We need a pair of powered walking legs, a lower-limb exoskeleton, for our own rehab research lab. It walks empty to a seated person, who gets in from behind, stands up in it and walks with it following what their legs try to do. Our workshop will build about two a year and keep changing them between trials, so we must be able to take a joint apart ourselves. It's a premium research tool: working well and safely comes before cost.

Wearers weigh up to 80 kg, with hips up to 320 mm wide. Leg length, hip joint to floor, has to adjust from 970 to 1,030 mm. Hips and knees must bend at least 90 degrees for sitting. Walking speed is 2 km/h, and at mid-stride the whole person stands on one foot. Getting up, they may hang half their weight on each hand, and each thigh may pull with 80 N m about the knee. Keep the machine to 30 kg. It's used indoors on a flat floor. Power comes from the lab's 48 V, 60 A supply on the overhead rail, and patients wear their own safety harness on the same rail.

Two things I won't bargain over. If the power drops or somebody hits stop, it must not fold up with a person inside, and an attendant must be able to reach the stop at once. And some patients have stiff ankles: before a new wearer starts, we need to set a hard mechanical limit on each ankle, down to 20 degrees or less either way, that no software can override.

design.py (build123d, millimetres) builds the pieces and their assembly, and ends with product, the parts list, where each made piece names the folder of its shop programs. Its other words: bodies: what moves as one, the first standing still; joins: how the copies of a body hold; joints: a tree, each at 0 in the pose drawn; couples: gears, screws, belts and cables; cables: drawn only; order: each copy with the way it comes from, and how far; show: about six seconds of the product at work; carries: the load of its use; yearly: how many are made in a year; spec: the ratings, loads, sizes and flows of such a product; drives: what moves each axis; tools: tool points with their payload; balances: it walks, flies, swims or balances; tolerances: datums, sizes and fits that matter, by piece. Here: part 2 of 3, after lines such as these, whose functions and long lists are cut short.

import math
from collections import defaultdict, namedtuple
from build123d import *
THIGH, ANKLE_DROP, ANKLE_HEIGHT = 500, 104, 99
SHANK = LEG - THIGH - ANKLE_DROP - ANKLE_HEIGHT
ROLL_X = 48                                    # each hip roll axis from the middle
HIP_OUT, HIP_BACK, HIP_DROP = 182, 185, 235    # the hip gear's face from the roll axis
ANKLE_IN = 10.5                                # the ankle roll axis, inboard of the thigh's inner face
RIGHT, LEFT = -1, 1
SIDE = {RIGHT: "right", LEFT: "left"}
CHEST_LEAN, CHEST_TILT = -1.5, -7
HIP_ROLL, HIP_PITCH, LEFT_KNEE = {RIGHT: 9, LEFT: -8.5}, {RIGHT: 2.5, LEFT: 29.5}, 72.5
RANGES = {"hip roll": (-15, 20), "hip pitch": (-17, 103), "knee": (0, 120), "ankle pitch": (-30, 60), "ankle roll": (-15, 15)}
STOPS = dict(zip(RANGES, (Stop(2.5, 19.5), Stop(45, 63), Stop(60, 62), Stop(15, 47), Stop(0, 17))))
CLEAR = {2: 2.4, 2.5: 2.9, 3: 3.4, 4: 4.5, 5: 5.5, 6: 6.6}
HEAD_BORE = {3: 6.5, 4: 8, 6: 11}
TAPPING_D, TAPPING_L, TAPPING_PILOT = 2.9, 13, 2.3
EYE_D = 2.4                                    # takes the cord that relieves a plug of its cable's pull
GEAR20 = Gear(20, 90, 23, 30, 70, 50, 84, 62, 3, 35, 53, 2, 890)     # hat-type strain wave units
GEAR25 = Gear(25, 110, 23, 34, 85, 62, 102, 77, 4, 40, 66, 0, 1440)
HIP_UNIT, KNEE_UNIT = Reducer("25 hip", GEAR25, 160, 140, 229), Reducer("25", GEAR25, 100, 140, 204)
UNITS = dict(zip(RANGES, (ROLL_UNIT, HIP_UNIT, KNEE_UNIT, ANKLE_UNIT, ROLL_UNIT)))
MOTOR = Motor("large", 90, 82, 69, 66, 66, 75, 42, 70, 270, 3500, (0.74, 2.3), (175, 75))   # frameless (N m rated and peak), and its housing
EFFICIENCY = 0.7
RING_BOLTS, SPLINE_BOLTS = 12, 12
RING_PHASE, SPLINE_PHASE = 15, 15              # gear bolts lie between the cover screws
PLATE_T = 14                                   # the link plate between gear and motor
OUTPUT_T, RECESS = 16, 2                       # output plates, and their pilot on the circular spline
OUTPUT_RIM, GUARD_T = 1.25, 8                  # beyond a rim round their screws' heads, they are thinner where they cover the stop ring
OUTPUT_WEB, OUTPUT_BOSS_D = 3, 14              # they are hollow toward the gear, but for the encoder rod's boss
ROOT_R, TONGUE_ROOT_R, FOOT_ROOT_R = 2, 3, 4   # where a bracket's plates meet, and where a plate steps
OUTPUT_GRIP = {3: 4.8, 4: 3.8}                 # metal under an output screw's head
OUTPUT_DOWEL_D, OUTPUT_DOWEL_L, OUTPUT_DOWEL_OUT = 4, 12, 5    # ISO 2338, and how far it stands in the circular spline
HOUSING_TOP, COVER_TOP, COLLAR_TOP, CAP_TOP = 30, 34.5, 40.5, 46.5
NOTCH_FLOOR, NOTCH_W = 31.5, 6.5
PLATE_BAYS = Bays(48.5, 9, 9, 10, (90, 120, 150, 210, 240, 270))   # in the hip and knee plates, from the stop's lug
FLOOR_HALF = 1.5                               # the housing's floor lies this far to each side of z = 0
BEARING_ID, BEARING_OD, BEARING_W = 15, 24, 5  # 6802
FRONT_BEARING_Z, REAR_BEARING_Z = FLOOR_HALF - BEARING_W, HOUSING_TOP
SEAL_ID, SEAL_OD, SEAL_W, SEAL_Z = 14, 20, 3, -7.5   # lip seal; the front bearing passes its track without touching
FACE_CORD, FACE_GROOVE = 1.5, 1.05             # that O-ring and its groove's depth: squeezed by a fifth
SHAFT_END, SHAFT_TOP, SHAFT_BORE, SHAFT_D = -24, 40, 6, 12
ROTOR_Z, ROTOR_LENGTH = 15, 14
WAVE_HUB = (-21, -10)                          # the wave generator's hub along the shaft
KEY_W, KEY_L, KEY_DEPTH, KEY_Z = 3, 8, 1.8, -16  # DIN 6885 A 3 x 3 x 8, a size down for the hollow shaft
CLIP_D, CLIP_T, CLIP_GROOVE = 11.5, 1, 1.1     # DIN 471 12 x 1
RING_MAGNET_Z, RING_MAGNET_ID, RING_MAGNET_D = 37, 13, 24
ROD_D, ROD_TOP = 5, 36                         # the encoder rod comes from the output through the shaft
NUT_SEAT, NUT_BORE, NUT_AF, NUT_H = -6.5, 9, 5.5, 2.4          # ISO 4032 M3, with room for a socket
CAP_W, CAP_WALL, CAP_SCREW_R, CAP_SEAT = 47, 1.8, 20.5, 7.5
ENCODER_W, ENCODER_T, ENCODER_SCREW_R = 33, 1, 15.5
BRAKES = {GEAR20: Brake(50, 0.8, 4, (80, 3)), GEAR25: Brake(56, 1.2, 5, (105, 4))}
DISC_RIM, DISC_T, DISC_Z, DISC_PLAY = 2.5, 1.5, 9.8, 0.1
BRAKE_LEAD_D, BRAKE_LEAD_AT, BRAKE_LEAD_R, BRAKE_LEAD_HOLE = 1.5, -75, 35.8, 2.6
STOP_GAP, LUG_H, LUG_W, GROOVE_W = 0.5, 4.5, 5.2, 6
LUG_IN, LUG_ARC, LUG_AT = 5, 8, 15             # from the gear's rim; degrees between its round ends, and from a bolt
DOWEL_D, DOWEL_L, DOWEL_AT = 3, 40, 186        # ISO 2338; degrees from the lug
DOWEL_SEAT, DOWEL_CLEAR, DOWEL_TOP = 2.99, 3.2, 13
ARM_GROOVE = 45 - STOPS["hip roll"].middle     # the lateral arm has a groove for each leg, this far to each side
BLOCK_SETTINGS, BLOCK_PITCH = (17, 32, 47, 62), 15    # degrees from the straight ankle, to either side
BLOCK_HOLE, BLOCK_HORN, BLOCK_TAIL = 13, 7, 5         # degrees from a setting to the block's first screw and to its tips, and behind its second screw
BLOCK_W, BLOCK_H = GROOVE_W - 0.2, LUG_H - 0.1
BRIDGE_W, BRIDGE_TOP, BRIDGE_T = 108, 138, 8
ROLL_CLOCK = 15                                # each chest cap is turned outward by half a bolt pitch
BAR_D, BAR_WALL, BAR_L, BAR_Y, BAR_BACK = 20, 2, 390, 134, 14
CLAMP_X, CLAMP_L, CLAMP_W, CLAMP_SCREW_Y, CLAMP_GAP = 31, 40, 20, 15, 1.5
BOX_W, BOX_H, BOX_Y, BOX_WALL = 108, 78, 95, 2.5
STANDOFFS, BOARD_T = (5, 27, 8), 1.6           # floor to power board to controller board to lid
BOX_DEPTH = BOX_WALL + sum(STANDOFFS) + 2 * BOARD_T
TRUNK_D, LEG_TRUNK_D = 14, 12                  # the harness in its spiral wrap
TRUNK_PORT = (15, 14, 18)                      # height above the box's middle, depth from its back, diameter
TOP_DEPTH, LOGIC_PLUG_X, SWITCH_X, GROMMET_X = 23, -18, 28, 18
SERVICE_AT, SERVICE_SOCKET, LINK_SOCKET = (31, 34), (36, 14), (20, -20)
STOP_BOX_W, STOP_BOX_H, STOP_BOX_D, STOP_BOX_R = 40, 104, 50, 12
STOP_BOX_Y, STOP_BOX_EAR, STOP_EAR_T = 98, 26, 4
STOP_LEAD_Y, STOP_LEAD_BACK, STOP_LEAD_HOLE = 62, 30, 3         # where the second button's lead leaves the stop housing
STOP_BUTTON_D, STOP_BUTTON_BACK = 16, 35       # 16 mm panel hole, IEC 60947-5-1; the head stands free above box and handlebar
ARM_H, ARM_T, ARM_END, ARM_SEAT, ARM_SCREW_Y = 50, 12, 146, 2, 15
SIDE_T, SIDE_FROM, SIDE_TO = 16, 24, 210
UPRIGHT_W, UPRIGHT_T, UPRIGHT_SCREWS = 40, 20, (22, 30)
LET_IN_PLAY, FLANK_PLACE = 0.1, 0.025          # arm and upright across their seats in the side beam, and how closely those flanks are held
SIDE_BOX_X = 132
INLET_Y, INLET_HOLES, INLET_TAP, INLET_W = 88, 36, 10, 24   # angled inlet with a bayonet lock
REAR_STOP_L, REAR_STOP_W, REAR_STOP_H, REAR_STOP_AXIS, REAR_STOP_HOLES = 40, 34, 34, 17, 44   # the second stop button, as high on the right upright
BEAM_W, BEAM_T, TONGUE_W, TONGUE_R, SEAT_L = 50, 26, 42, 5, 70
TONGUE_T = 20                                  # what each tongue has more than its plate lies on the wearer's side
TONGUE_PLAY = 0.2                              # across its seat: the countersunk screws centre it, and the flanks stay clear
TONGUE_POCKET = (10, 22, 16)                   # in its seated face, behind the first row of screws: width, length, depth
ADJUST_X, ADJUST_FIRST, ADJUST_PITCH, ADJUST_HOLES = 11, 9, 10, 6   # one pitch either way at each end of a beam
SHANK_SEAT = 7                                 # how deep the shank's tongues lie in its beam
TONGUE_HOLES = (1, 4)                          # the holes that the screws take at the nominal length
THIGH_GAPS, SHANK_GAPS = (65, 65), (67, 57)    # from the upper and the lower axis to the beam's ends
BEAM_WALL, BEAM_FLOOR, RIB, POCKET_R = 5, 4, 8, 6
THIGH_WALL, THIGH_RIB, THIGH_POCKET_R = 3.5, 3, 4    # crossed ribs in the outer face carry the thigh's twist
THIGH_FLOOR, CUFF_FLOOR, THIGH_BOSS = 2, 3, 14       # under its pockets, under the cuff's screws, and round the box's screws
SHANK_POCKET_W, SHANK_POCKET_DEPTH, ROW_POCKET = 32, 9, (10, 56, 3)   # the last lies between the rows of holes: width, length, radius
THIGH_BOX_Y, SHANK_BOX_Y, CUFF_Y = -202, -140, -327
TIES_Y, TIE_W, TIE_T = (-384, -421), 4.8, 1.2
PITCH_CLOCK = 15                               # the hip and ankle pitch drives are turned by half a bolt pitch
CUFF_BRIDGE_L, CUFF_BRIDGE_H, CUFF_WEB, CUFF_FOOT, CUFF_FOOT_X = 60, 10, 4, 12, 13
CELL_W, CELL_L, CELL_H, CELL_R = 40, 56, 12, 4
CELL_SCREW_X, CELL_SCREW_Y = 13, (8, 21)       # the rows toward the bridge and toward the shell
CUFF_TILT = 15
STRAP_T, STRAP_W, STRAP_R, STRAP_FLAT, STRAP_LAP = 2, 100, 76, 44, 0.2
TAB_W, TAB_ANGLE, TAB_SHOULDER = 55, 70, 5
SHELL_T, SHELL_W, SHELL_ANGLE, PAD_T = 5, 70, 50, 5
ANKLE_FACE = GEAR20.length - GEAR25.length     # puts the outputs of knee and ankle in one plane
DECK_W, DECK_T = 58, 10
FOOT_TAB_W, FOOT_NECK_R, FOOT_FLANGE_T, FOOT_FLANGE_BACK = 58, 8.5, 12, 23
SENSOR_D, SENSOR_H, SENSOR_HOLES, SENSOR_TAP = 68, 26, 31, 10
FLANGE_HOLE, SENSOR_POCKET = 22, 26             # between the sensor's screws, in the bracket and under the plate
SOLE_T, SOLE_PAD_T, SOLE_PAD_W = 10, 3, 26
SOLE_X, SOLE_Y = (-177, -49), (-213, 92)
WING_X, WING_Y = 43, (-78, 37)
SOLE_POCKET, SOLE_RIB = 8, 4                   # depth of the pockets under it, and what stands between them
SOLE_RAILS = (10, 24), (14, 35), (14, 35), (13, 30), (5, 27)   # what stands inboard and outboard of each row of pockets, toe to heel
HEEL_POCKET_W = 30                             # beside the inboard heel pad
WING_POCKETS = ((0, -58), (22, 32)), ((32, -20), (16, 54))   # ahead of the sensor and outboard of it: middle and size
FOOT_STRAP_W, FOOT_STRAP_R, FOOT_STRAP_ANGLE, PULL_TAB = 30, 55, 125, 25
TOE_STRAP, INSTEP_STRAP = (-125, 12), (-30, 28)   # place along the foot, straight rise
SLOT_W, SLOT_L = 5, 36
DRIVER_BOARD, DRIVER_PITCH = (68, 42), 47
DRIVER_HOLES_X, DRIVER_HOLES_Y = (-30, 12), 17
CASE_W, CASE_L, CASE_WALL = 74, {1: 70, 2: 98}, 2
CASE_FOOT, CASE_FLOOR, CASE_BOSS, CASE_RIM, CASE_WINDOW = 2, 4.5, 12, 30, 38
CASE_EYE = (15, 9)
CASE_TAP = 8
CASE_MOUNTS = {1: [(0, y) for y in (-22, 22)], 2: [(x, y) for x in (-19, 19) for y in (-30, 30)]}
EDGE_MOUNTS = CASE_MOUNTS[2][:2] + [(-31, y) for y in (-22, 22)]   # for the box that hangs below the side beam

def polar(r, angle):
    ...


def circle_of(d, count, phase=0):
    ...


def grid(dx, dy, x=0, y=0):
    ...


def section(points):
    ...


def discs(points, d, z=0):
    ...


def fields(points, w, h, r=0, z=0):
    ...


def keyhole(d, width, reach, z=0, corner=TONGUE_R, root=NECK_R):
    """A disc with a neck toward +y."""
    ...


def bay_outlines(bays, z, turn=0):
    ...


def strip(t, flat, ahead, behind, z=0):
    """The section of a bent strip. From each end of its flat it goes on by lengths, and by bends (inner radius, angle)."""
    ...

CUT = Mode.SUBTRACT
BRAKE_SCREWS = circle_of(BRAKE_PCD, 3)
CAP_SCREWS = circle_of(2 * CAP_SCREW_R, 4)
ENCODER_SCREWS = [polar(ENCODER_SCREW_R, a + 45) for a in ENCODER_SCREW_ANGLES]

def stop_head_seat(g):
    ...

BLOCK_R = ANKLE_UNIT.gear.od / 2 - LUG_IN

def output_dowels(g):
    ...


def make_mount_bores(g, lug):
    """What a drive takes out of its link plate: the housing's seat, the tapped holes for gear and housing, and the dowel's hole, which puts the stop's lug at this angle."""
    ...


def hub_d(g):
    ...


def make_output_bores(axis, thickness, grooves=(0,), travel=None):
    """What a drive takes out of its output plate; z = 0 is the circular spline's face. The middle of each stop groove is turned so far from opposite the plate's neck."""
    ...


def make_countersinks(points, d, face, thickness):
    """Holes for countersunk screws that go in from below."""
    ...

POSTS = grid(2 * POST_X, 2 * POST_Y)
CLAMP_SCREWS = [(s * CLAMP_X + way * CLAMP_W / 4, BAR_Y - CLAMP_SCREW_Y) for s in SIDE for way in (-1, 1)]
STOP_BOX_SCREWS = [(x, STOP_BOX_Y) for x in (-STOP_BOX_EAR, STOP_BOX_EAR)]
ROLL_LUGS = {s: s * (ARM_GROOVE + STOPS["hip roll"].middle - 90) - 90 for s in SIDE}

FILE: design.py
def make_toggle_switch():
    with BuildPart() as switch:
        extrude(fields([(0, 0)], 13, 8, z=-13), 13 - BOX_WALL)
        extrude(fields([(0, 0)], 10, 0.8, z=-17), 4)
        extrude(discs([(0, 0)], 6, -3), 8)
        revolve(section([(0, 5), (1.35, 5), (1.65, 14.7, 0.8), (0, 14.7)]), Axis.Z)
    return switch.part


# ================================================================ hip link
ARM_MIDDLE = RECESS - ARM_T / 2
ARM_Y = GEAR20.length - ARM_MIDDLE             # the arm's middle plane behind the roll gear's face
ARM_TAP = 16
SIDE_X = ARM_END - ARM_SEAT                    # the side beam's inner face
SIDE_HEAD_DEPTH = 6.5
UPRIGHT_X = HIP_OUT - HIP_UNIT.gear.length + RECESS   # the upright's outer face


def make_lateral_arm():
    with BuildPart() as arm:
        extrude(keyhole(GEAR20.od, ARM_H, ARM_END, RECESS, corner=0), -ARM_T)
        add(make_output_bores("hip roll", ARM_T, (-ARM_GROOVE, ARM_GROOVE)), mode=CUT)
        with BuildSketch(Plane.XZ.offset(-ARM_END)):
            with Locations((-ARM_SCREW_Y, ARM_MIDDLE), (ARM_SCREW_Y, ARM_MIDDLE)):
                Circle(3)
        extrude(amount=ARM_TAP, mode=CUT)
    return arm.part


SIDE_SCREWS = [(ARM_Y, y) for y in (-ARM_SCREW_Y, ARM_SCREW_Y)], grid(*UPRIGHT_SCREWS, x=HIP_BACK)
SIDE_BOX_DROP = -2 * EDGE_MOUNTS[0][0]
SIDE_BOX_HOLES = [(SIDE_BOX_X + y, way * (x + SIDE_BOX_DROP)) for x, y in EDGE_MOUNTS for way in (-1, 1)]   # it serves either side


def make_side_beam():
    """x runs backward from the roll gear's face, z outward."""
    with BuildPart() as beam:
        extrude(fields([((SIDE_FROM + SIDE_TO) / 2, 0)], SIDE_TO - SIDE_FROM, ARM_H, 2), SIDE_T)
        extrude(fields([(ARM_Y, 0)], ARM_T + LET_IN_PLAY, ARM_H), ARM_SEAT, mode=CUT)
        extrude(fields([(HIP_BACK, 0)], UPRIGHT_W, ARM_H), UPRIGHT_X - SIDE_X, mode=CUT)
        for screws in SIDE_SCREWS:
            extrude(discs(screws, CLEAR[6]), SIDE_T, mode=CUT)
            extrude(discs(screws, HEAD_BORE[6], SIDE_T), -SIDE_HEAD_DEPTH, mode=CUT)
        extrude(discs(SIDE_BOX_HOLES, 3, SIDE_T), -CASE_TAP, mode=CUT)
    return beam.part


INLET_SCREWS = [(0, INLET_Y + way * INLET_HOLES / 2) for way in (-1, 1)]
REAR_STOP_SCREWS = [(0, way * REAR_STOP_HOLES / 2) for way in (-1, 1)]


def make_upright(side):
    """Left and right differ in where the stop groove lies; the left one takes the supply inlet, the right one the second stop button."""
    g = HIP_UNIT.gear
    with BuildPart() as upright:
        for d, thickness in ((hub_d(g), UPRIGHT_T), (g.od, GUARD_T)):
            extrude(keyhole(d, UPRIGHT_W - LET_IN_PLAY, HIP_DROP + ARM_H / 2, RECESS, corner=2), -thickness)
        add(make_output_bores("hip pitch", UPRIGHT_T, (PITCH_CLOCK - side * STOPS["hip pitch"].middle,)), mode=CUT)
        extrude(discs(grid(*UPRIGHT_SCREWS, y=HIP_DROP), 6, RECESS), -UPRIGHT_T, mode=CUT)
        holes = INLET_SCREWS if side == LEFT else [(x, y + INLET_Y) for x, y in REAR_STOP_SCREWS]
        extrude(discs(holes, 3, RECESS), -INLET_TAP, mode=CUT)
    return upright.part


def make_rear_stop_housing():
    """Open toward the upright. x runs backward, to the button, and z outward."""
    with BuildPart() as housing:
        extrude(fields([(0, 0)], REAR_STOP_L, REAR_STOP_W, 3), REAR_STOP_H)
        extrude(fields([(0, 0)], 12, REAR_STOP_HOLES + 10, 4), STOP_EAR_T)
        extrude(fields([(0, 0)], REAR_STOP_L - 2 * BOX_WALL, REAR_STOP_W - 2 * BOX_WALL, 1), REAR_STOP_H - BOX_WALL, mode=CUT)
        for d, reach in ((STOP_BUTTON_D + 0.2, REAR_STOP_L), (STOP_LEAD_HOLE, -REAR_STOP_L)):
            with BuildSketch(Plane.YZ):
                with Locations((0, REAR_STOP_AXIS)):
                    Circle(d / 2)
            extrude(amount=reach, mode=CUT)
        extrude(discs(REAR_STOP_SCREWS, CLEAR[3]), STOP_EAR_T, mode=CUT)
    return housing.part


def make_supply_inlet():
    with BuildPart() as inlet:
        extrude(fields([(0, 0)], 10, INLET_HOLES + 9, 3), 3)
        extrude(fields([(0, 0)], 22, INLET_W, 2), INLET_W)
        extrude(discs([(x, y - INLET_Y) for x, y in INLET_SCREWS], CLEAR[3]), 3, mode=CUT)
        with BuildSketch(Plane.YZ):
            with Locations((0, INLET_W / 2)):
                Circle(9.5)
                Circle(8, mode=CUT)
        extrude(amount=21)
        with BuildSketch(Plane.XZ.offset(8.5)) as pin:   # the bayonet's two pins
            with Locations((17, INLET_W / 2)):
                Circle(1.5)
        mirror(extrude(pin.sketch, 3), Plane.XZ)
    return inlet.part


# ================================================================ thigh and shank
def adjust_holes(start, way, numbers=range(ADJUST_HOLES)):
    return [(x, start + way * (ADJUST_FIRST + k * ADJUST_PITCH)) for k in numbers for x in (-ADJUST_X, ADJUST_X)]


def tongue_screws(gap):
    return adjust_holes(gap, 1, TONGUE_HOLES)


def tongue_reach(gap):
    return gap + SEAT_L - ADJUST_PITCH - 1


def pad_start(d):
    """Where a tongue thickens: its fillet stays clear of a disc of this diameter."""
    return math.ceil(d / 2 + 1 + TONGUE_ROOT_R)


def make_tongued_disc(d, gap, face, thickness):
    """A disc with its tongue and the tongue's screw holes; face is the side that lies in the beam's seat."""
    width, length, depth = TONGUE_POCKET
    with BuildPart() as plate:
        extrude(keyhole(d, TONGUE_W - TONGUE_PLAY, tongue_reach(gap), face), -TONGUE_T)
        extrude(fields([(0, pad_start(d) - d)], 2 * d, 2 * d, z=face - thickness), -TONGUE_T, mode=CUT)
        fillet(plate.edges().filter_by(Axis.X).filter_by_position(Axis.Z, face - thickness, face - thickness), TONGUE_ROOT_R)
        extrude(fields([(0, tongue_reach(gap) - BEAM_WALL - length / 2)], width, length, ROW_POCKET[2], face), -depth, mode=CUT)
        add(make_countersinks(tongue_screws(gap), 6, face - TONGUE_T, TONGUE_T), mode=CUT)
    return plate.part


def make_link_plate(g, gap, clock):
    """Holds a drive, and lies with its tongue in the thigh beam."""
    with BuildPart() as plate:
        add(make_tongued_disc(g.od, gap, PLATE_T, PLATE_T))
        add(make_mount_bores(g, 90 + clock), mode=CUT)
        extrude(bay_outlines(PLATE_BAYS, 0, 90 + clock), PLATE_BAYS.depth, mode=CUT)
    return plate.part


def make_hip_plate():
    return make_link_plate(HIP_UNIT.gear, THIGH_GAPS[0], PITCH_CLOCK)


def make_knee_plate():
    return make_link_plate(KNEE_UNIT.gear, THIGH_GAPS[1], 0)


def make_output_plate(axis, gap, groove, travel=None):
    """Sits on a circular spline, and lies with its tongue in the shank beam."""
    g = UNITS[axis].gear
    with BuildPart() as plate:
        add(make_tongued_disc(hub_d(g), gap, RECESS, OUTPUT_T))
        extrude(keyhole(g.od, TONGUE_W - TONGUE_PLAY, gap, RECESS, corner=0), -GUARD_T)
        add(make_output_bores(axis, OUTPUT_T, (groove,), travel), mode=CUT)
    return plate.part


def make_shank_top_plate(side):
    """Left and right differ in where the stop groove lies."""
    return make_output_plate("knee", SHANK_GAPS[0], -side * STOPS["knee"].middle)


def block_angle(setting):
    """Where the middle of a stop block lies in the shank's bottom plate."""
    return PITCH_CLOCK - 90 + setting + math.copysign(BLOCK_HOLE + BLOCK_PITCH / 2, setting)


def block_screws(settings):
    angles = {block_angle(setting) + way * BLOCK_PITCH / 2 for setting in settings for way in (-1, 1)}
    return [polar(BLOCK_R, angle) for angle in sorted(angles)]


def make_shank_bottom_plate():
    """Its groove is long enough for both stop blocks at their widest, and has a row of holes for each."""
    with BuildPart() as plate:
        add(make_output_plate("ankle pitch", SHANK_GAPS[1], PITCH_CLOCK, BLOCK_SETTINGS[-1] + BLOCK_HOLE + BLOCK_PITCH + BLOCK_TAIL - LUG_ARC / 2))
        add(make_countersinks(block_screws([way * setting for setting in BLOCK_SETTINGS for way in (-1, 1)]), 3, RECESS - GUARD_T, GUARD_T - LUG_H), mode=CUT)
    return plate.part


def make_beam(length, gaps, seat_depth):
    """A bar with a seat and two rows of tapped holes at each end; y = 0 is the upper axis, z = 0 the inner face."""
    top, bottom = -gaps[0], gaps[1] - length
    with BuildPart() as beam:
        extrude(fields([(0, (top + bottom) / 2)], BEAM_W, top - bottom, 1.5), BEAM_T)
        extrude(fields([(0, top), (0, bottom)], TONGUE_W, 2 * SEAT_L, TONGUE_R - 0.5), seat_depth, mode=CUT)
        extrude(discs(adjust_holes(top, -1) + adjust_holes(bottom, 1), 6), BEAM_T, mode=CUT)
    return beam.part


THIGH_BOX_HOLES = [(x, y + THIGH_BOX_Y) for x, y in CASE_MOUNTS[1]]
SHANK_BOX_HOLES = [(x, y + SHANK_BOX_Y) for x, y in CASE_MOUNTS[2]]
CUFF_FEET = grid(2 * CUFF_FOOT_X, CUFF_BRIDGE_L - CUFF_FOOT)


def thigh_pockets(top, bottom):
    """Between two seats, ribs run from wall to wall. They cross at the box's screws, and to either side of each row of the cuff's."""
    crossings = [y for _, y in reversed(THIGH_BOX_HOLES)] + [CUFF_Y + k * (CUFF_BRIDGE_L - CUFF_FOOT) for k in (1, 0, -1)]
    at_wall = [top - RIB / 4] + [(a + b) / 2 for a, b in zip(crossings, crossings[1:])]
    zigzag = [point for y, crossing in zip(at_wall, crossings) for point in (((BEAM_W - THIGH_WALL) / 2, y), (0, crossing))]
    with BuildSketch() as sketch:
        add(fields([(0, (top + bottom) / 2)], BEAM_W - 2 * THIGH_WALL, top - bottom - RIB))
        for way in (-1, 1):
            with BuildLine():
                Polyline([(way * x, y) for x, y in zigzag])
            trace(line_width=THIGH_RIB, mode=CUT)
        add(discs(THIGH_BOX_HOLES, THIGH_BOSS), mode=CUT)
    pockets = [face for face in sketch.faces() if face.area > math.pi * THIGH_POCKET_R ** 2]   # the two last corners stay solid
    return [offset(offset(face, -THIGH_POCKET_R), THIGH_POCKET_R).face() for face in pockets]


def make_thigh_beam():
    top, bottom = -THIGH_GAPS[0] - SEAT_L, THIGH_GAPS[1] + SEAT_L - THIGH
    pockets, cuff_screws = thigh_pockets(top, bottom), [(x, y + CUFF_Y) for x, y in CUFF_FEET]
    with BuildPart() as beam:
        add(make_beam(THIGH, THIGH_GAPS, PLATE_T))
        for pocket in pockets:
            floor = CUFF_FLOOR if any(pocket.is_inside(screw) for screw in cuff_screws) else THIGH_FLOOR
            extrude(Pos(0, 0, floor) * pocket, BEAM_T, UP, mode=CUT)
        extrude(fields([(0, top + SEAT_L / 2), (0, bottom - SEAT_L / 2)], *ROW_POCKET, PLATE_T), BEAM_T - PLATE_T - THIGH_FLOOR, mode=CUT)
        extrude(discs(THIGH_BOX_HOLES, 3, BEAM_T), -CASE_TAP, mode=CUT)
        extrude(discs(cuff_screws, CLEAR[5]), CUFF_FLOOR, mode=CUT)
    return beam.part


def make_shank_beam():
    a, b = -SHANK_GAPS[0] - SEAT_L, SHANK_GAPS[1] + SEAT_L - SHANK
    with BuildPart() as beam:
        add(make_beam(SHANK, SHANK_GAPS, SHANK_SEAT))
        extrude(fields([(0, (a + b) / 2)], SHANK_POCKET_W, a - b + 2 * SEAT_L - RIB, POCKET_R / 2, BEAM_T), -SHANK_POCKET_DEPTH, mode=CUT)
        extrude(fields([(0, a + SEAT_L / 2), (0, b - SEAT_L / 2)], *ROW_POCKET, SHANK_SEAT + OUTPUT_WEB), BEAM_T, mode=CUT)
        extrude(fields([(0, (a + b) / 2)], SHANK_POCKET_W, a - b - RIB, POCKET_R, BEAM_FLOOR), BEAM_T, mode=CUT)
        extrude(discs(SHANK_BOX_HOLES, 3, BEAM_T), -CASE_TAP, mode=CUT)
    return beam.part


def make_cable_tie():
    """Round the thigh beam, the knee plate's tongue and the harness."""
    touch, under = polar(LEG_TRUNK_D / 2, 47), PLATE_T - TONGUE_T
    with BuildPart() as tie:
        with BuildSketch() as outline:
            with BuildLine():
                x, y = touch[0], BEAM_T + LEG_TRUNK_D / 2 + touch[1] + 0.5
                Polyline((x, y), (BEAM_W / 2, BEAM_T), (BEAM_W / 2, 0), (TONGUE_W / 2, under), (-TONGUE_W / 2, under), (-BEAM_W / 2, 0), (-BEAM_W / 2, BEAM_T), (-x, y))
                ThreePointArc((-x, y), (0, BEAM_T + LEG_TRUNK_D + 0.5), (x, y))
            loop = make_face(mode=Mode.PRIVATE)
            add(offset(loop, TIE_T, mode=Mode.PRIVATE))
            add(loop, mode=CUT)
        extrude(amount=TIE_W / 2, both=True)
    return tie.part


# ---------------------------------------------------------------- thigh cuff (z toward the wearer, x forward)
CELL_BACK, CELL_FRONT = (grid(2 * CELL_SCREW_X, 2 * y) for y in CELL_SCREW_Y)
STRAP_HOLE = CELL_W + 0.5, CELL_L + 0.5, CELL_R   # the load cell passes through the strap, so that the shell is clamped on metal
THIGH_STRAP_STEPS = ([(STRAP_R, 180), STRAP_FLAT], [(STRAP_R + (STRAP_T + STRAP_LAP) / 2, 180), STRAP_FLAT, (STRAP_R + STRAP_T + STRAP_LAP, TAB_ANGLE)])
SHELL_STEPS = [(STRAP_R - SHELL_T, SHELL_ANGLE)]
PAD_STEPS = [(STRAP_R - SHELL_T - PAD_T, SHELL_ANGLE)]
PAD_HOLE_D = 10.5


def make_cuff_bridge(side):
    with BuildPart() as bridge:
        extrude(fields([(0, 0)], BEAM_W, CUFF_BRIDGE_L, 3), CUFF_BRIDGE_H)
        extrude(fields([(0, 0)], BEAM_W, CUFF_BRIDGE_L - 2 * CUFF_FOOT), CUFF_BRIDGE_H - CUFF_WEB, mode=CUT)
        extrude(discs(CUFF_FEET, 5), CUFF_BRIDGE_H, mode=CUT)
        extrude(discs(CELL_BACK, CLEAR[5]).rotate(Axis.Z, -side * CUFF_TILT), CUFF_BRIDGE_H, mode=CUT)
    return bridge.part


def make_load_cell():
    with BuildPart() as cell:
        extrude(fields([(0, 0)], CELL_W, CELL_L, CELL_R), CELL_H)
        extrude(discs(CELL_BACK + CELL_FRONT, 5), CELL_H, mode=CUT)
    return cell.part


def make_thigh_strap():
    with BuildPart() as strap:
        extrude(strip(STRAP_T, STRAP_FLAT, *THIGH_STRAP_STEPS), TAB_W / 2, both=True)
        extrude(strip(STRAP_T, STRAP_FLAT, THIGH_STRAP_STEPS[0], [THIGH_STRAP_STEPS[1][0], STRAP_FLAT - TAB_SHOULDER]), STRAP_W / 2, both=True)
        extrude(fields([(0, 0)], *STRAP_HOLE), STRAP_T, mode=CUT)
    return strap.part


def make_cuff_shell():
    with BuildPart() as shell:
        extrude(strip(SHELL_T, STRAP_FLAT, SHELL_STEPS, SHELL_STEPS), SHELL_W / 2, both=True)
        extrude(discs(CELL_FRONT, CLEAR[5]), SHELL_T, mode=CUT)
    return shell.part


def make_cuff_pad():
    with BuildPart() as pad:
        extrude(strip(PAD_T, STRAP_FLAT, PAD_STEPS, PAD_STEPS), SHELL_W / 2, both=True)
        extrude(discs(CELL_FRONT, PAD_HOLE_D), PAD_T, mode=CUT)
    return pad.part


def make_strap_keeper():
    with BuildPart() as keeper:
        with BuildSketch(Plane.YZ):
            RectangleRounded(STRAP_W + 10, 14, 4)
            Rectangle(STRAP_W + 1, 2 * STRAP_T + STRAP_LAP, mode=CUT)
        extrude(amount=7, both=True)
    return keeper.part


# ================================================================ ankle and foot
PITCH_PLATE_X = ANKLE_FACE + ANKLE_IN
ROLL_FACE = Plane((0, -PLATE_T / 2, 0), x_dir=(-1, 0, 0), z_dir=(0, 1, 0))
PITCH_FACE = Plane((PITCH_PLATE_X, 0, ANKLE_DROP), x_dir=(0, -1, 0), z_dir=(1, 0, 0))


def make_ankle_bracket():
    """Two link plates at right angles, on one deck between the two drums."""
    edge = (ANKLE_DROP - DECK_T) / 2
    with BuildPart() as bracket:
        extrude(fields([(0, 0)], DECK_W, DECK_W, z=edge), DECK_T)
        for face, clock in ((ROLL_FACE, 0), (PITCH_FACE, PITCH_CLOCK)):
            extrude(face * keyhole(GEAR20.od, DECK_W, edge, corner=0), PLATE_T)
            with Locations(face):
                add(make_mount_bores(GEAR20, 90 + clock), mode=CUT)
        # The right leg's roll drive stands on the ring's other face, and has a dowel hole of its own; with the wrong one the gear's bolts don't go in.
        extrude(ROLL_FACE * discs([polar(GEAR20.ring_pcd / 2, 90 - DOWEL_AT)], DOWEL_SEAT), PLATE_T, mode=CUT)
        deck = bracket.edges().filter_by_position(Axis.Z, edge, edge + DECK_T)
        fillet([e for e in deck if abs(e.length - DECK_W) < 1e-3 and max(abs(e.center().X), abs(e.center().Y)) < DECK_W / 2 - 1], ROOT_R)
    return bracket.part


SOLE_TOP = SOLE_PAD_T + SOLE_T
FLANGE_UNDER = ANKLE_HEIGHT - SOLE_TOP - SENSOR_H
SENSOR_BACK = PLATE_T / 2 + GEAR20.length      # the sensor's axis behind the roll output's face
SENSOR_SCREWS = grid(SENSOR_HOLES, SENSOR_HOLES)


def make_foot_bracket():
    """Hangs on the ankle roll output (its tab is +y) and stands on the force sensor."""
    with BuildPart() as bracket:
        for d, thickness in ((hub_d(GEAR20), OUTPUT_T), (GEAR20.od, GUARD_T)):
            extrude(keyhole(d, FOOT_TAB_W, FLANGE_UNDER, RECESS, corner=0, root=FOOT_NECK_R), -thickness)
        extrude(fields([(0, FLANGE_UNDER - FOOT_FLANGE_T / 2)], FOOT_TAB_W, FOOT_FLANGE_T), SENSOR_BACK + FOOT_FLANGE_BACK)
        fillet(bracket.edges().filter_by(Axis.X).filter_by_position(Axis.Z, RECESS, RECESS).sort_by(Axis.Y)[0], FOOT_ROOT_R)
        add(make_output_bores("ankle roll", OUTPUT_T), mode=CUT)
        with BuildSketch(Plane.XZ.offset(-FLANGE_UNDER)):
            with Locations(*[(x, y + SENSOR_BACK) for x, y in SENSOR_SCREWS]):
                Circle(CLEAR[5] / 2)
            with Locations((0, SENSOR_BACK)):
                Circle(FLANGE_HOLE / 2)
        extrude(amount=FOOT_FLANGE_T, mode=CUT)
    return bracket.part


def make_force_sensor():
    r = SENSOR_D / 2
    with BuildPart() as sensor:
        revolve(section([(0, 0), (r, 0, 0.5), (r, SENSOR_H - 6), (r - 1, SENSOR_H - 6), (r - 1, SENSOR_H - 5), (r, SENSOR_H - 5), (r, SENSOR_H, 0.5), (0, SENSOR_H)]), Axis.Z)
        extrude(discs(SENSOR_SCREWS, 5), SENSOR_TAP, mode=CUT)
        extrude(discs(SENSOR_SCREWS, 5, SENSOR_H), -SENSOR_TAP, mode=CUT)
        with BuildSketch(Plane.XZ.offset(r - 5)):
            with Locations((0, SENSOR_H / 2 - 3)):
                Circle(4)
        extrude(amount=6, mode=CUT)
    return sensor.part


def make_sensor_plug():
    with BuildPart() as plug:
        extrude(discs([(0, 0)], 8), -5)
        extrude(fields([(0, 0)], 20, 12, 3), 8)
    return plug.part


SOLE_MIDDLE = sum(SOLE_X) / 2
STRAP_SLOT_X = FOOT_STRAP_R + STRAP_T
SOLE_PADS = [(x, y) for x in (SOLE_X[0] + 15, SOLE_X[1] - 15) for y in (SOLE_Y[0] + 15, SOLE_Y[1] - 15)] + [(WING_X - 15, y) for y in (WING_Y[0] + 15, WING_Y[1] - 15)]
SOLE_RIBS = (-185, -140, -95, -50, 5, 64)

def make_foot_plate(side):
    (x0, x1), (y0, y1), (front, rear) = SOLE_X, SOLE_Y, WING_Y
    land = SOLE_PAD_W + SOLE_RIB
    with BuildPart() as plate:
        with BuildSketch() as outline:
            Polygon((x0, y0), (x1, y0), (x1, front), (WING_X, front), (WING_X, rear), (x1, rear), (x1, y1), (x0, y1), align=None)
            inner = [v for v in outline.vertices() if abs(v.X - x1) < 1e-3 and y0 < v.Y < y1]
            corners = [v for v in outline.vertices() if v not in inner]
            fillet(corners, 5)
            fillet([v for v in outline.vertices() if abs(v.X - x1) < 1e-3 and front - 1 < v.Y < rear + 1], 20)
        extrude(amount=SOLE_T)
        for a, b, (inboard, outboard) in zip(SOLE_RIBS, SOLE_RIBS[1:], SOLE_RAILS):
            bay = (x1 - x0 - SOLE_RIB - inboard - outboard) / 2
            columns = x0 + inboard + bay / 2, x1 - outboard - bay / 2
            extrude(fields([(x, (a + b) / 2) for x in columns], bay, b - a - SOLE_RIB, 7), SOLE_POCKET, mode=CUT)
        for a, b, width in ((y0 + SOLE_RIB / 2, SOLE_RIBS[0], x1 - x0 - 2 * land), (SOLE_RIBS[-1], y1 - SOLE_RIB / 2, HEEL_POCKET_W)):
            extrude(fields([(x0 + land + width / 2, (a + b) / 2)], width, b - a - SOLE_RIB, 7), SOLE_POCKET, mode=CUT)
        for place, size in WING_POCKETS:
            extrude(fields([place], *size, 7), SOLE_POCKET, mode=CUT)
        extrude(fields([(0, 0)], SENSOR_POCKET, SENSOR_POCKET, 12), SOLE_POCKET, mode=CUT)
        with BuildSketch():
            with Locations(*[(SOLE_MIDDLE + way * STRAP_SLOT_X, y) for way in (-1, 1) for y, _ in (TOE_STRAP, INSTEP_STRAP)]):
                SlotOverall(SLOT_L, SLOT_W, rotation=90)
        extrude(amount=SOLE_T, mode=CUT)
        add(make_countersinks(SENSOR_SCREWS, 5, 0, SOLE_T), mode=CUT)
        if side == RIGHT:
            mirror(about=Plane.YZ, mode=Mode.REPLACE)
    return plate.part


def make_sole_pad():
    with BuildPart() as pad:
        extrude(fields([(0, 0)], SOLE_PAD_W, SOLE_PAD_W, 4), SOLE_PAD_T)
    return pad.part


FOOT_STRAP_FLAT = 2 * (FOOT_STRAP_R - STRAP_T) + STRAP_T + STRAP_LAP


def foot_strap_steps(rise):
    """Under the plate, up through both slots, and lapped over the shoe; the outer end stands off as a pull tab."""
    inner, outer = ([(STRAP_T, 90), rise, (FOOT_STRAP_R + lap, FOOT_STRAP_ANGLE)] for lap in (0, STRAP_T + STRAP_LAP))
    return inner, [*outer, PULL_TAB]


def make_foot_strap(rise):
    with BuildPart() as strap:
        extrude(strip(STRAP_T, FOOT_STRAP_FLAT, *foot_strap_steps(rise)), FOOT_STRAP_W / 2, both=True)
    return strap.part


# ================================================================ driver boxes
def board_places(count):
    return [(0, (k - (count - 1) / 2) * DRIVER_PITCH) for k in range(count)]


def board_screws(count):
    return [(x, y + way * DRIVER_HOLES_Y) for _, y in board_places(count) for x in DRIVER_HOLES_X for way in (-1, 1)]


LID_SEAT = CASE_BOSS + BOARD_T + 4             # the screws' heads, down in the lid's posts


def make_driver_box(count):
    length, mounts = CASE_L[count], CASE_MOUNTS[count] + EDGE_MOUNTS[2:] * (count == 2)
    with BuildPart() as box:
        extrude(fields([(0, 0)], CASE_W, length, 2.5, CASE_FOOT), CASE_RIM - CASE_FOOT)
        extrude(fields([(0, 0)], CASE_W - 2 * CASE_WALL, length - 2 * CASE_WALL, 1, CASE_FLOOR), CASE_RIM, mode=CUT)
        extrude(discs(mounts, 10), CASE_FOOT)
        extrude(discs(mounts, CLEAR[3]), CASE_FLOOR, mode=CUT)
        extrude(discs(board_screws(count), 7, CASE_FLOOR), CASE_BOSS - CASE_FLOOR)
        extrude(discs(board_screws(count), TAPPING_PILOT, LID_SEAT), -TAPPING_L - 1, mode=CUT)
        with BuildSketch(Plane.YZ.offset(CASE_W / 2)):
            with Locations(*[(y + way * CASE_EYE[0], CASE_EYE[1]) for _, y in board_places(count) for way in (-1, 1)]):
                Circle(EYE_D / 2)
        extrude(amount=-CASE_WALL, mode=CUT)
        extrude(fields([(CASE_W / 2, y) for _, y in board_places(count)], 3 * CASE_WALL, CASE_WINDOW, z=CASE_BOSS), CASE_RIM, mode=CUT)
    return box.part


def make_driver_lid(count):
    board_top = CASE_BOSS + BOARD_T
    with BuildPart() as lid:
        extrude(fields([(0, 0)], CASE_W, CASE_L[count], 2.5, CASE_RIM), CASE_WALL)
        chamfer(lid.edges().group_by(Axis.Z)[-1], 0.6)
        extrude(discs(board_screws(count), 8, board_top), CASE_RIM - board_top)
        extrude(discs(board_screws(count), 6, LID_SEAT), CASE_RIM, mode=CUT)
        extrude(discs(board_screws(count), 3.2, board_top), CASE_RIM, mode=CUT)
        with BuildSketch(Plane.XY.offset(CASE_RIM)):
            with Locations(*[(sum(DRIVER_HOLES_X) / 2, y) for _, y in board_places(count)]):
                with GridLocations(6, 0, 5, 1):
                    SlotOverall(24, 2, rotation=90)     # vents
        extrude(amount=CASE_WALL, mode=CUT)
    return lid.part


def make_driver_board():
    with BuildPart() as board:
        extrude(fields([(0, 0)], *DRIVER_BOARD, 2), BOARD_T)
        extrude(discs(board_screws(1), 3.2), BOARD_T, mode=CUT)
    return board.part


# ================================================================ the links' frames
def frame(origin=(0, 0, 0), x=(1, 0, 0), z=(0, 0, 1)):
    return Location(Plane(origin, x_dir=x, z_dir=z))


def at(place, x=0, y=0, z=0):
    return (place * Pos(x, y, z)).position


def way(place, x=0, y=0, z=0):
    return (at(place, x, y, z) - place.position).normalized()


def numbers(vector):
    return [round(v, 4) for v in vector]


def leg(chest, s, hip_roll, hip_pitch, knee):
    """The frames of one leg's links with its sole level, and its five angles."""
    hip = chest * Pos(s * ROLL_X, 0, 0) * Rot(0, -s * hip_roll, 0)
    thigh = hip * Pos(s * HIP_OUT, HIP_BACK, -HIP_DROP) * Rot(-hip_pitch, 0, 0)
    shank = thigh * Pos(0, 0, -THIGH) * Rot(knee, 0, 0)
    pitch = math.degrees(math.atan2(way(shank, y=1).Z, way(shank, z=1).Z))
    ankle = shank * Pos(0, 0, -SHANK) * Rot(-pitch, 0, 0)
    roll = math.degrees(math.atan2(way(ankle, x=1).Z, way(ankle, z=1).Z))
    foot = ankle * Pos(-s * ANKLE_IN, 0, -ANKLE_DROP) * Rot(0, roll, 0)
    return {"hip": hip, "thigh": thigh, "shank": shank, "ankle": ankle, "foot": foot}, dict(zip(RANGES, (hip_roll, hip_pitch, knee, pitch, -s * roll)))


def knee_for(chest, s, hip_roll, hip_pitch, lift=0):
    """The knee angle that holds the sole this far above the floor."""
    low, high = hip_pitch, RANGES["knee"][1]
    while high - low > 1e-5:
        knee = (low + high) / 2
        too_low = leg(chest, s, hip_roll, hip_pitch, knee)[0]["foot"].position.Z < ANKLE_HEIGHT + lift
        low, high = (knee, high) if too_low else (low, knee)
    return knee


TRUNK = Rot(CHEST_LEAN, 0, 0) * Rot(0, CHEST_TILT, 0)
CHEST = Pos(0, 0, ANKLE_HEIGHT - leg(TRUNK, LEFT, HIP_ROLL[LEFT], HIP_PITCH[LEFT], LEFT_KNEE)[0]["foot"].position.Z) * TRUNK
LINKS, STANCE = {}, {}
for s in SIDE:
    LINKS[s], STANCE[s] = leg(CHEST, s, HIP_ROLL[s], HIP_PITCH[s], knee_for(CHEST, s, HIP_ROLL[s], HIP_PITCH[s]))
FRONT = frame(z=(0, -1, 0))                                    # x across, y up, z forward
OUTWARD = {s: frame(x=(0, s, 0), z=(s, 0, 0)) for s in SIDE}   # y up the link, z outward
FLIP = Rot(180, 0, 0)

# ================================================================ where every copy goes, and in what order
PLACES, BODIES = defaultdict(list), defaultdict(list, chest=[])
JOINS, JOINTS, COUPLES, DRIVES, CABLES = [], [], [], [], []
UP, DOWN = (0, 0, 1), (0, 0, -1)


def put(piece, body, *places):
    names = [f"{piece}-{len(PLACES[piece]) + k + 1}" for k in range(len(places))]
    PLACES[piece] += places
    BODIES[body] += names
    return names


def step(names, place=None, side=UP, travel=40):
    return {"put": names, "from": numbers(way(place, *side)), "travel": travel} if place else {"put": names}


def group(name, steps, place, side, travel):
    return [{"group": name, "steps": steps}, step(["@" + name], place, side, travel)]


def screws(piece, body, place, points, z, below=False):
    """Screws whose heads bear at z, driven from above or from below."""
    names = put(piece, body, *[place * Pos(x, y, z) * (FLIP if below else Pos()) for x, y in points])
    return step(names, place, DOWN if below else UP, float(piece.rpartition("x")[2]) + 5)


def join(how, a, *others):
    JOINS.extend([a[0], b, how] for names in others for b in names)


def build_drive(s, axis, bodies, plate, mount, clock, lug, output, output_clock):
    """Motor, gear and stop ring on a link plate that is there. mount and output: the frames of the two bodies, which agree when the leg is straight.
    In the first, the motor is turned by clock, and the stop's lug stands at the angle lug."""
    name, unit, m = f"{SIDE[s]} {axis}", UNITS[axis], MOTOR
    g, (stator_body, output_body), rotor_body = unit.gear, bodies, name + " rotor"
    place, keyed, output = mount * Rot(0, 0, clock), mount * Rot(0, 0, lug), output * Rot(0, 0, output_clock)
    fixed = lambda piece, z=0: put(piece, stator_body, place * Pos(0, 0, z))
    turning = lambda piece, z=0: put(piece, rotor_body, place * Pos(0, 0, z))

    # Both bearings are pressed onto the shaft by their inner rings; then the rotor slides in through stator, brake and seal.
    housing, stator, seal = fixed(f"Motor housing {m.size}"), fixed(f"Stator {m.size}"), fixed("Lip seal", SEAL_Z)
    brake = fixed(f"Brake body {BRAKES[g].d}") + turning(f"Brake disc {BRAKES[g].d}", DISC_Z)
    front, rear = (fixed("Bearing outer ring", z) + turning("Bearing inner ring", z) for z in (FRONT_BEARING_Z, REAR_BEARING_Z))
    shaft, rotor, rod_seal = turning("Rotor shaft"), turning(f"Rotor {m.size}", ROTOR_Z), turning("Rod seal", SHAFT_END)
    key = put("Key", rotor_body, place * Pos(SHAFT_D / 2 - KEY_DEPTH, 0, KEY_Z))
    washer, cover, ring = fixed("Wave washer", REAR_BEARING_Z + BEARING_W), fixed(f"Motor cover {m.size}"), turning("Magnet ring", RING_MAGNET_Z)
    bush = put("Lead bush", stator_body, place * Pos(*polar(BRAKE_LEAD_R, BRAKE_LEAD_AT), COVER_TOP))
    dowel = put("Dowel", stator_body, keyed * Pos(*polar(g.ring_pcd / 2, DOWEL_AT), DOWEL_TOP - DOWEL_L))
    steps = [step(dowel, place, DOWN, 15), *group(name + " motor", [
        step(housing), step(seal, place, DOWN, 8), step(brake, place), screws("Cap screw M2.5x8", stator_body, place, BRAKE_SCREWS, -FLOOR_HALF, below=True), step(stator, place),
        *group(name + " rotor", [step(shaft), step(front, place, DOWN, 30), step(rod_seal, place, DOWN, 5), step(rotor, place), step(rear, place, UP, 15)], place, UP, 60),
        step(key, place, (1, 0, 0), 8)], place, UP, 45)]
    steps += [step(washer, place, UP, 10), step(cover, place, UP, 20), screws("Cap screw M3x25", stator_body, place, circle_of(m.pcd, RING_BOLTS), NOTCH_FLOOR),
              step(bush, place, UP, 10), step(ring, place, UP, 10)]

    # The gear goes onto the dowel and the housing's pilot before any of its bolts.
    flexspline, wave = put(f"Flexspline {unit.name}", stator_body, keyed), turning(f"Wave generator {unit.name}")
    spline = put(f"Circular spline {unit.name}", output_body, output)
    face_seal, clip = fixed(f"O ring {m.face_seal}", FACE_CORD / 2 - FACE_GROOVE), turning("Circlip", WAVE_HUB[0] - CLIP_T)
    stop_ring = put(f"Stop ring {g.size}", stator_body, keyed * Pos(0, 0, -g.band) * Rot(0, 0, LUG_AT) * FLIP)
    spline_seal = put(f"O ring {g.spline_seal}", output_body, output * Pos(0, 0, 0.28 - g.length))
    steps += [*group(name + " gear", [step(flexspline + spline + wave), step(face_seal, place, UP, 5)], place, DOWN, 30), step(stop_ring, place, DOWN, 20),
              screws(f"Cap screw M{g.bolt}x{g.bolt_length}", stator_body, place, circle_of(g.ring_pcd, RING_BOLTS, RING_PHASE), -g.band - stop_head_seat(g), below=True),
              step(clip, place, DOWN, 20), step(spline_seal, place, DOWN, 15)]
    join("glue", housing, stator)
    join("press", housing, seal)
    join("press", plate, dowel)
    join("press", cover, bush)
    join("glue", shaft, rotor, ring)
    join("press", shaft, front[1:], rear[1:], rod_seal)     # the journals are k5 and the seals oversize, but drawn at their nominal sizes
    join("snap", clip, shaft)
    return steps, {"name": name, "axis": axis, "gear": g, "place": place, "output": output, "bodies": bodies, "motor": stator + rotor, "reducer": (wave, flexspline, spline)}


def on_output(piece, drive):
    """An output plate with its dowels, which are pressed in first, and the steps that follow once it sits on the circular spline: its screws, the encoder rod from the motor's side and its nut, then board and cap.
    With that nut and the screws out, the link comes off and the rod stays in the drive."""
    g, place, (stator_body, body) = drive["gear"], drive["place"], drive["bodies"]
    face = drive["output"] * Pos(0, 0, -g.length)
    plate, rod, nut = put(piece, body, face), put(f"Encoder rod {g.size}", body, face), put("Rod nut", body, face * Pos(0, 0, NUT_SEAT - NUT_H))
    cup, magnet = put("Magnet cup", body, drive["output"]), put("Magnet", body, drive["output"] * Pos(0, 0, ROD_TOP))
    board, cap = put("Encoder board", stator_body, place * Pos(0, 0, COLLAR_TOP)), put("Encoder cap", stator_body, place * Pos(0, 0, COVER_TOP))
    join("glue", cup, rod, magnet)
    bring = lambda *way_in: [step(plate, *way_in)]
    if g.dowels:
        dowels = put("Output dowel", body, *[face * Pos(x, y, OUTPUT_DOWEL_OUT - OUTPUT_DOWEL_L) for x, y in output_dowels(g)])
        join("press", plate, dowels)
        bring = lambda *way_in: group(drive["name"] + " output plate", [step(plate), step(dowels, face, UP, OUTPUT_DOWEL_L)], *way_in)
    return bring, face, [
        screws(f"Cap screw M{g.bolt}x10", body, face, circle_of(g.spline_pcd, SPLINE_BOLTS, SPLINE_PHASE), -OUTPUT_GRIP[g.bolt], below=True) | {"travel": 30},
        *group(drive["name"] + " encoder rod", [step(rod), step(cup, face, UP, 10), step(magnet, face, UP, 5)], face, UP, 90), step(nut, face, DOWN, 20),
        step(board, place, UP, 10), screws("Cap screw M2x5", stator_body, place, ENCODER_SCREWS, COLLAR_TOP + ENCODER_T),
        step(cap, place, UP, 15), screws("Cap screw M2.5x12", stator_body, place, CAP_SCREWS, COVER_TOP + CAP_SEAT)]


def add_axis(s, drive, parent, child, direction):
    name, axis = drive["name"], drive["axis"]
    (low, high), stance, unit = RANGES[axis], STANCE[s][axis], UNITS[axis]
    hinge = {"type": "hinge", "at": numbers(drive["place"].position), "axis": numbers(direction)}
    JOINTS.append({"name": name, "on": parent, "moves": child, "range": [round(low - stance, 1), round(high - stance, 1)], **hinge})
    JOINTS.append({"name": name + " rotor", "on": drive["bodies"][0], "moves": name + " rotor", **hinge})
    wave, flexspline, spline = drive["reducer"]
    ratio = unit.teeth_ratio + 1                # with the flexspline held
    sense, moved = (1, spline) if drive["bodies"][0] == parent else (-1, flexspline)
    COUPLES.append({"follows": name + " rotor", "drive": name, "ratio": sense * ratio, "between": wave + moved, "unit": True})
    limits = unit.average, unit.repeated        # the driver holds its current to these
    rated, peak = (min(round(torque * unit.teeth_ratio * EFFICIENCY), limit) for torque, limit in zip(MOTOR.torques, limits))
    DRIVES.append({"joint": name, "by": drive["motor"], "rated": rated, "peak": peak, "speed": round(6 * MOTOR.rpm / ratio), "brake": True})


def build_driver_box(count, body, place, mounts):
    size = {1: "single", 2: "double"}[count]
    return [step(put(f"Driver box {size}", body, place), place, UP, 10),
            screws("Cap screw M3x10", body, place, mounts, CASE_FLOOR) | {"travel": 40},
            step(put("Driver board", body, *[place * Pos(x, y, CASE_BOSS) for x, y in board_places(count)]), place, UP, 25),
            step(put(f"Driver lid {size}", body, place), place, UP, 25),
            screws(f"Tapping screw {TAPPING_D}x{TAPPING_L}", body, place, board_screws(count), LID_SEAT) | {"travel": 30}]


def build_chest():
    """The steps before the legs, and those that close the control box once their trunks are plugged in."""
    face = CHEST * FRONT
    bridge = put("Chest bridge", "chest", face)
    steps, drives = [step(bridge)], {}
    for s in SIDE:
        more, drives[s] = build_drive(s, "hip roll", ("chest", f"{SIDE[s]} hip"), bridge, face * Pos(s * ROLL_X, 0, 0), s * ROLL_CLOCK, ROLL_LUGS[s], LINKS[s]["hip"] * FRONT, -s * 90)
        steps += more

    bar = face * frame((0, BAR_Y, -BAR_BACK), (0, 1, 0), (1, 0, 0))
    clamps = put("Handlebar clamp", "chest", *[bar * Pos(0, 0, s * CLAMP_X) for s in SIDE])
    tube, plugs = put("Handlebar", "chest", bar * Pos(0, 0, -BAR_L / 2)), put("Bar plug", "chest", bar * Pos(0, 0, BAR_L / 2), bar * FLIP * Pos(0, 0, BAR_L / 2))
    join("clamp", tube, clamps)
    join("press", tube, plugs)
    steps += [step(clamps, face, DOWN, 10), screws("Cap screw M4x35", "chest", face, CLAMP_SCREWS, -2 * BAR_BACK, below=True), step(tube, bar, UP, BAR_L),
              screws("Cap screw M4x25", "chest", face, [(s * CLAMP_X, BAR_Y + CLAMP_SCREW_Y) for s in SIDE], -2 * BAR_BACK, below=True),
              step(plugs[:1], bar, UP, 15), step(plugs[1:], bar, DOWN, 15)]

    box = face * Pos(0, BOX_Y, BRIDGE_T)
    top = lambda x: box * frame((x, BOX_H / 2, TOP_DEPTH), z=(0, 1, 0))
    end = box * frame((BOX_W / 2, *SERVICE_AT), (0, 1, 0), (1, 0, 0))
    case, logic, service = put("Control box", "chest", box), put("Logic plug", "chest", top(LOGIC_PLUG_X)), put("Service plug", "chest", end)
    ports = [box * frame((s * BOX_W / 2, *TRUNK_PORT[:2]), (0, 1, 0), (s, 0, 0)) for s in SIDE]
    grommets = put("Trunk grommet", "chest", *ports)
    join("snap", case, logic, service, grommets)
    level, tiers = BOX_WALL, []
    for length, board in zip(STANDOFFS, ("Power board", "Controller board", "Control lid")):
        tiers.append([step(put(f"Standoff {length}", "chest", *[box * Pos(x, y, level) for x, y in POSTS]), box, UP, 55),
                      step(put(board, "chest", box * Pos(0, 0, level + length)), box, UP, 45)])
        level += length + BOARD_T
    way_out = [numbers(way(box, y=-1) * 17.4), numbers(way(box, z=1) * BOX_DEPTH)]
    steps += [step(case, box, UP, 10), *tiers[0], {"put": put("Power switch", "chest", top(SWITCH_X)), "path": way_out},
              step(put("Switch nut", "chest", top(SWITCH_X)), top(0), UP, 18), step(logic, top(0), UP, 10), step(service, end, UP, 10)]

    back = face * Pos(0, STOP_BOX_Y, 0) * Rot(0, 180, 0)
    panel = back * frame((0, STOP_BOX_H / 2, STOP_BUTTON_BACK), z=(0, 1, 0))
    closing = [*(step([grommet], port, UP, 10) for grommet, port in zip(grommets, ports)), *tiers[1], *tiers[2], screws("Button screw M3x8", "chest", box, POSTS, BOX_DEPTH + BOX_WALL),
               *group("stop station", [step(put("Stop housing", "chest", back)), step(put("Stop button", "chest", panel), panel, UP, 25),
                                       step(put("Stop button nut", "chest", panel * Pos(0, 0, -BOX_WALL - 4)), panel, DOWN, 20),
                                       step(put("Cable grip", "chest", back * Pos(0, (BOX_WALL - STOP_BOX_H) / 2, 0)), back, DOWN, 35)], back, UP, 40),
               screws("Cap screw M3x10", "chest", back, [(x, 0) for x, _ in STOP_BOX_SCREWS], STOP_EAR_T)]
    return steps, closing, drives, box


def build_cuff(s, body, place):
    cell = place * Pos(0, 0, CUFF_BRIDGE_H) * Rot(0, 0, -s * CUFF_TILT)
    band, lining = cell * Pos(0, 0, CELL_H - STRAP_T), cell * Pos(0, 0, CELL_H)
    strap, shell, pad = put("Thigh strap", body, band), put("Cuff shell", body, lining), put("Cuff pad", body, lining * Pos(0, 0, SHELL_T))
    keeper = put("Strap keeper", body, band * Pos(0, 0, 2 * (STRAP_R + STRAP_T) + STRAP_LAP / 2))
    join("glue", shell, pad, strap)
    join("sew", strap, keeper)                  # tacked to the inner layer; the hook-and-loop lap opens to let the wearer in, but is drawn shut
    return [step(put(f"Cuff bridge {SIDE[s]}", body, place)), step(put("Load cell", body, cell), place, UP, 10),
            screws("Button screw M5x12", body, cell, CELL_BACK, -CUFF_WEB, below=True),
            *group(f"{SIDE[s]} strap", [step(keeper), {"put": strap, "in_place": "threaded"}], place, UP, 10), step(shell, place, UP, 20),
            screws("Button screw M5x12", body, cell, CELL_FRONT, CELL_H + SHELL_T), step(pad, place, UP, 20)]


def build_rear_stop(body, place):
    panel = place * frame((REAR_STOP_L / 2, 0, REAR_STOP_AXIS), (0, 1, 0), (1, 0, 0))
    return [*group("rear stop", [step(put("Rear stop housing", body, place)), step(put("Stop button", body, panel), panel, UP, 25),
                                 step(put("Stop button nut", body, panel * Pos(0, 0, -BOX_WALL - 4)), panel, DOWN, 20)], place, UP, 20),
            screws("Cap screw M3x10", body, place, REAR_STOP_SCREWS, STOP_EAR_T)]


def build_leg(s, roll_drive):
    link, out = LINKS[s], OUTWARD[s]
    hip, thigh, shank, ankle, foot = (f"{SIDE[s]} {name}" for name in link)
    backward = lambda place, x, y=0, z=0: place * frame((s * x, y, z), (0, 1, 0), (s, 0, 0))

    # thigh: both drives stand on its plates
    side = link["thigh"] * out
    knee_side, hip_output = side * Pos(0, -THIGH, 0), link["hip"] * Pos(s * HIP_OUT, HIP_BACK, -HIP_DROP) * out
    beam = put("Thigh beam", thigh, side)
    thigh_steps, plates = [step(beam)], {}
    for piece, place, gap in (("Hip plate", side * Rot(0, 0, 180), THIGH_GAPS[0]), ("Knee plate", knee_side, THIGH_GAPS[1])):
        plates[piece] = put(piece, thigh, place)
        thigh_steps += [step(plates[piece], side, DOWN, 15), screws("Sunk screw M6x30", thigh, place, tongue_screws(gap), PLATE_T - TONGUE_T, below=True)]
    pitch_clock, pitch_lug = 180 + s * PITCH_CLOCK, PITCH_CLOCK - 90
    more, hip_drive = build_drive(s, "hip pitch", (thigh, hip), plates["Hip plate"], side, pitch_clock, pitch_lug, hip_output, 0)
    thigh_steps += more
    more, knee_drive = build_drive(s, "knee", (thigh, shank), plates["Knee plate"], knee_side, 180, 90, link["shank"] * out, 180)
    cuff = link["thigh"] * frame((0, 0, CUFF_Y), (0, -1, 0), (-s, 0, 0))
    thigh_steps += more + group(f"{SIDE[s]} cuff", build_cuff(s, thigh, cuff), cuff, UP, 15)
    thigh_steps.append(screws("Cap screw M5x12", thigh, side * Pos(0, CUFF_Y, 0), CUFF_FEET, CUFF_FLOOR) | {"travel": 40})
    thigh_box = backward(link["thigh"], BEAM_T, z=THIGH_BOX_Y)
    thigh_steps += build_driver_box(1, thigh, thigh_box, CASE_MOUNTS[1])
    ties = put("Cable tie", thigh, *[link["thigh"] * Pos(0, 0, z) * Rot(0, 0, -s * 90) for z in TIES_Y])
    join("tie", beam, ties)

    # hip link: arm, side beam and upright
    side_beam = backward(link["hip"], SIDE_X)
    bring_arm, arm_face, roll_joint = on_output("Lateral arm", roll_drive)
    bring_upright, upright_face, hip_joint = on_output(f"Upright {SIDE[s]}", hip_drive)
    side_box = link["hip"] * frame((s * (SIDE_X + SIDE_T), SIDE_BOX_X, -SIDE_BOX_DROP), DOWN, (s, 0, 0))
    hip_steps = [step(put("Side beam", hip, side_beam)),
                 *bring_arm(side_beam, DOWN, 10), screws("Cap screw M6x20", hip, side_beam, SIDE_SCREWS[0], SIDE_T - SIDE_HEAD_DEPTH),
                 *bring_upright(side_beam, DOWN, 10), screws("Cap screw M6x20", hip, side_beam, SIDE_SCREWS[1], SIDE_T - SIDE_HEAD_DEPTH),
                 *build_driver_box(2, hip, side_box, EDGE_MOUNTS)]
    if s == LEFT:
        inlet = upright_face * Pos(0, 0, RECESS)
        hip_steps += [step(put("Supply inlet", hip, inlet * Pos(0, INLET_Y, 0)), inlet, UP, 10), screws("Cap screw M3x10", hip, inlet, INLET_SCREWS, 3)]
    else:
        hip_steps += build_rear_stop(hip, upright_face * Pos(0, INLET_Y, RECESS) * Rot(0, 0, 180))

    # ankle: both drives stand on its bracket
    centre = link["ankle"] * Pos(-s * ANKLE_IN, 0, -ANKLE_DROP)
    ankle_bracket = put("Ankle bracket", ankle, centre * Rot(0, 0, 90 - s * 90))
    ankle_steps = [step(ankle_bracket)]
    more, pitch_drive = build_drive(s, "ankle pitch", (ankle, shank), ankle_bracket, link["ankle"] * out * Pos(0, 0, ANKLE_FACE), pitch_clock, pitch_lug,
                                    link["shank"] * out * Pos(0, -SHANK, ANKLE_FACE), 0)
    ankle_steps += more
    more, tilt_drive = build_drive(s, "ankle roll", (ankle, foot), ankle_bracket, centre * Location(ROLL_FACE), -s * 90, 90, link["foot"] * Location(ROLL_FACE), 180)
    ankle_steps += more

    # shank
    inner = RECESS - SHANK_SEAT - GEAR25.length
    shank_steps, shank_joints = [step(put("Shank beam", shank, link["shank"] * out * Pos(0, 0, inner)))], []
    for piece, drive, gap in ((f"Shank top plate {SIDE[s]}", knee_drive, SHANK_GAPS[0]), ("Shank bottom plate", pitch_drive, SHANK_GAPS[1])):
        bring_plate, face, joint = on_output(piece, drive)
        shank_steps += [*bring_plate(face, DOWN, 15), screws("Sunk screw M6x30", shank, face, tongue_screws(gap), RECESS - TONGUE_T, below=True)]
        shank_joints.append(joint)
    middle, travel = STOPS["ankle pitch"]
    settings = -s * middle - travel, -s * middle + travel
    blocks = [face * Pos(0, 0, RECESS - LUG_H + BLOCK_H / 2) * Rot(0, 0, block_angle(setting)) * (FLIP if setting < 0 else Pos()) for setting in settings]
    shank_steps += [step(put("Stop block", shank, *blocks), face, UP, 10), screws("Sunk screw M3x8", shank, face, block_screws(settings), RECESS - GUARD_T, below=True)]
    shank_box = backward(link["shank"], inner + BEAM_T, z=SHANK_BOX_Y)
    shank_steps += build_driver_box(2, shank, shank_box, CASE_MOUNTS[2])

    # foot
    sole = link["foot"] * Pos(0, 0, SOLE_PAD_T - ANKLE_HEIGHT)
    plate, sensor = put(f"Foot plate {SIDE[s]}", foot, sole), put("Force sensor", foot, sole * Pos(0, 0, SOLE_T))
    pads = put("Sole pad", foot, *[sole * Pos(s * x, y, -SOLE_PAD_T) for x, y in SOLE_PADS])
    socket_face = sole * Pos(0, -SENSOR_D / 2, SOLE_T + SENSOR_H / 2 - 3) * FRONT
    plug = put("Sensor plug", foot, socket_face)
    straps = [put(piece, foot, sole * Pos(s * SOLE_MIDDLE, y, -STRAP_T))[0] for piece, (y, _) in (("Toe strap", TOE_STRAP), ("Instep strap", INSTEP_STRAP))]
    bring_bracket, bracket_face, tilt_joint = on_output("Foot bracket", tilt_drive)
    join("glue", plate, pads)
    join("tie", plate, straps)                  # threaded through the slots and closed by their hook-and-loop laps
    join("press", sensor, plug)                 # a push-pull plug, whose latch isn't drawn
    foot_steps = [step(plate), step(pads, sole, DOWN, 10), step(sensor, sole, UP, 10), screws("Sunk screw M5x16", foot, sole, SENSOR_SCREWS, 0, below=True),
                  step(plug, socket_face, UP, 10), *bring_bracket(sole, UP, 10),
                  screws("Button screw M5x20", foot, sole, SENSOR_SCREWS, SOLE_T + SENSOR_H + FOOT_FLANGE_T), {"put": straps, "in_place": "threaded"}]

    add_axis(s, roll_drive, "chest", hip, way(CHEST, y=-s))
    add_axis(s, hip_drive, hip, thigh, way(link["thigh"], x=-1))
    add_axis(s, knee_drive, thigh, shank, way(link["thigh"], x=1))
    add_axis(s, pitch_drive, shank, ankle, way(link["thigh"], x=-1))
    add_axis(s, tilt_drive, ankle, foot, way(link["ankle"], y=-s))

    steps = [*group(hip, hip_steps, arm_face, DOWN, 80), *roll_joint, *group(thigh, thigh_steps, side, UP, 80), *hip_joint,
             *group(shank, shank_steps, side, DOWN, 80), *shank_joints[0], *group(ankle, ankle_steps, side, UP, 80), *shank_joints[1],
             *group(foot, foot_steps, bracket_face, DOWN, 80), *tilt_joint, {"put": ties, "in_place": "tied"}]
    return steps, (roll_drive, hip_drive, knee_drive, pitch_drive, tilt_drive), (side_box, thigh_box, shank_box), cuff


ORDER, CLOSING, ROLL_DRIVES, CONTROL_BOX = build_chest()
LEGS = {s: build_leg(s, ROLL_DRIVES[s]) for s in SIDE}
ORDER += LEGS[RIGHT][0] + LEGS[LEFT][0] + CLOSING
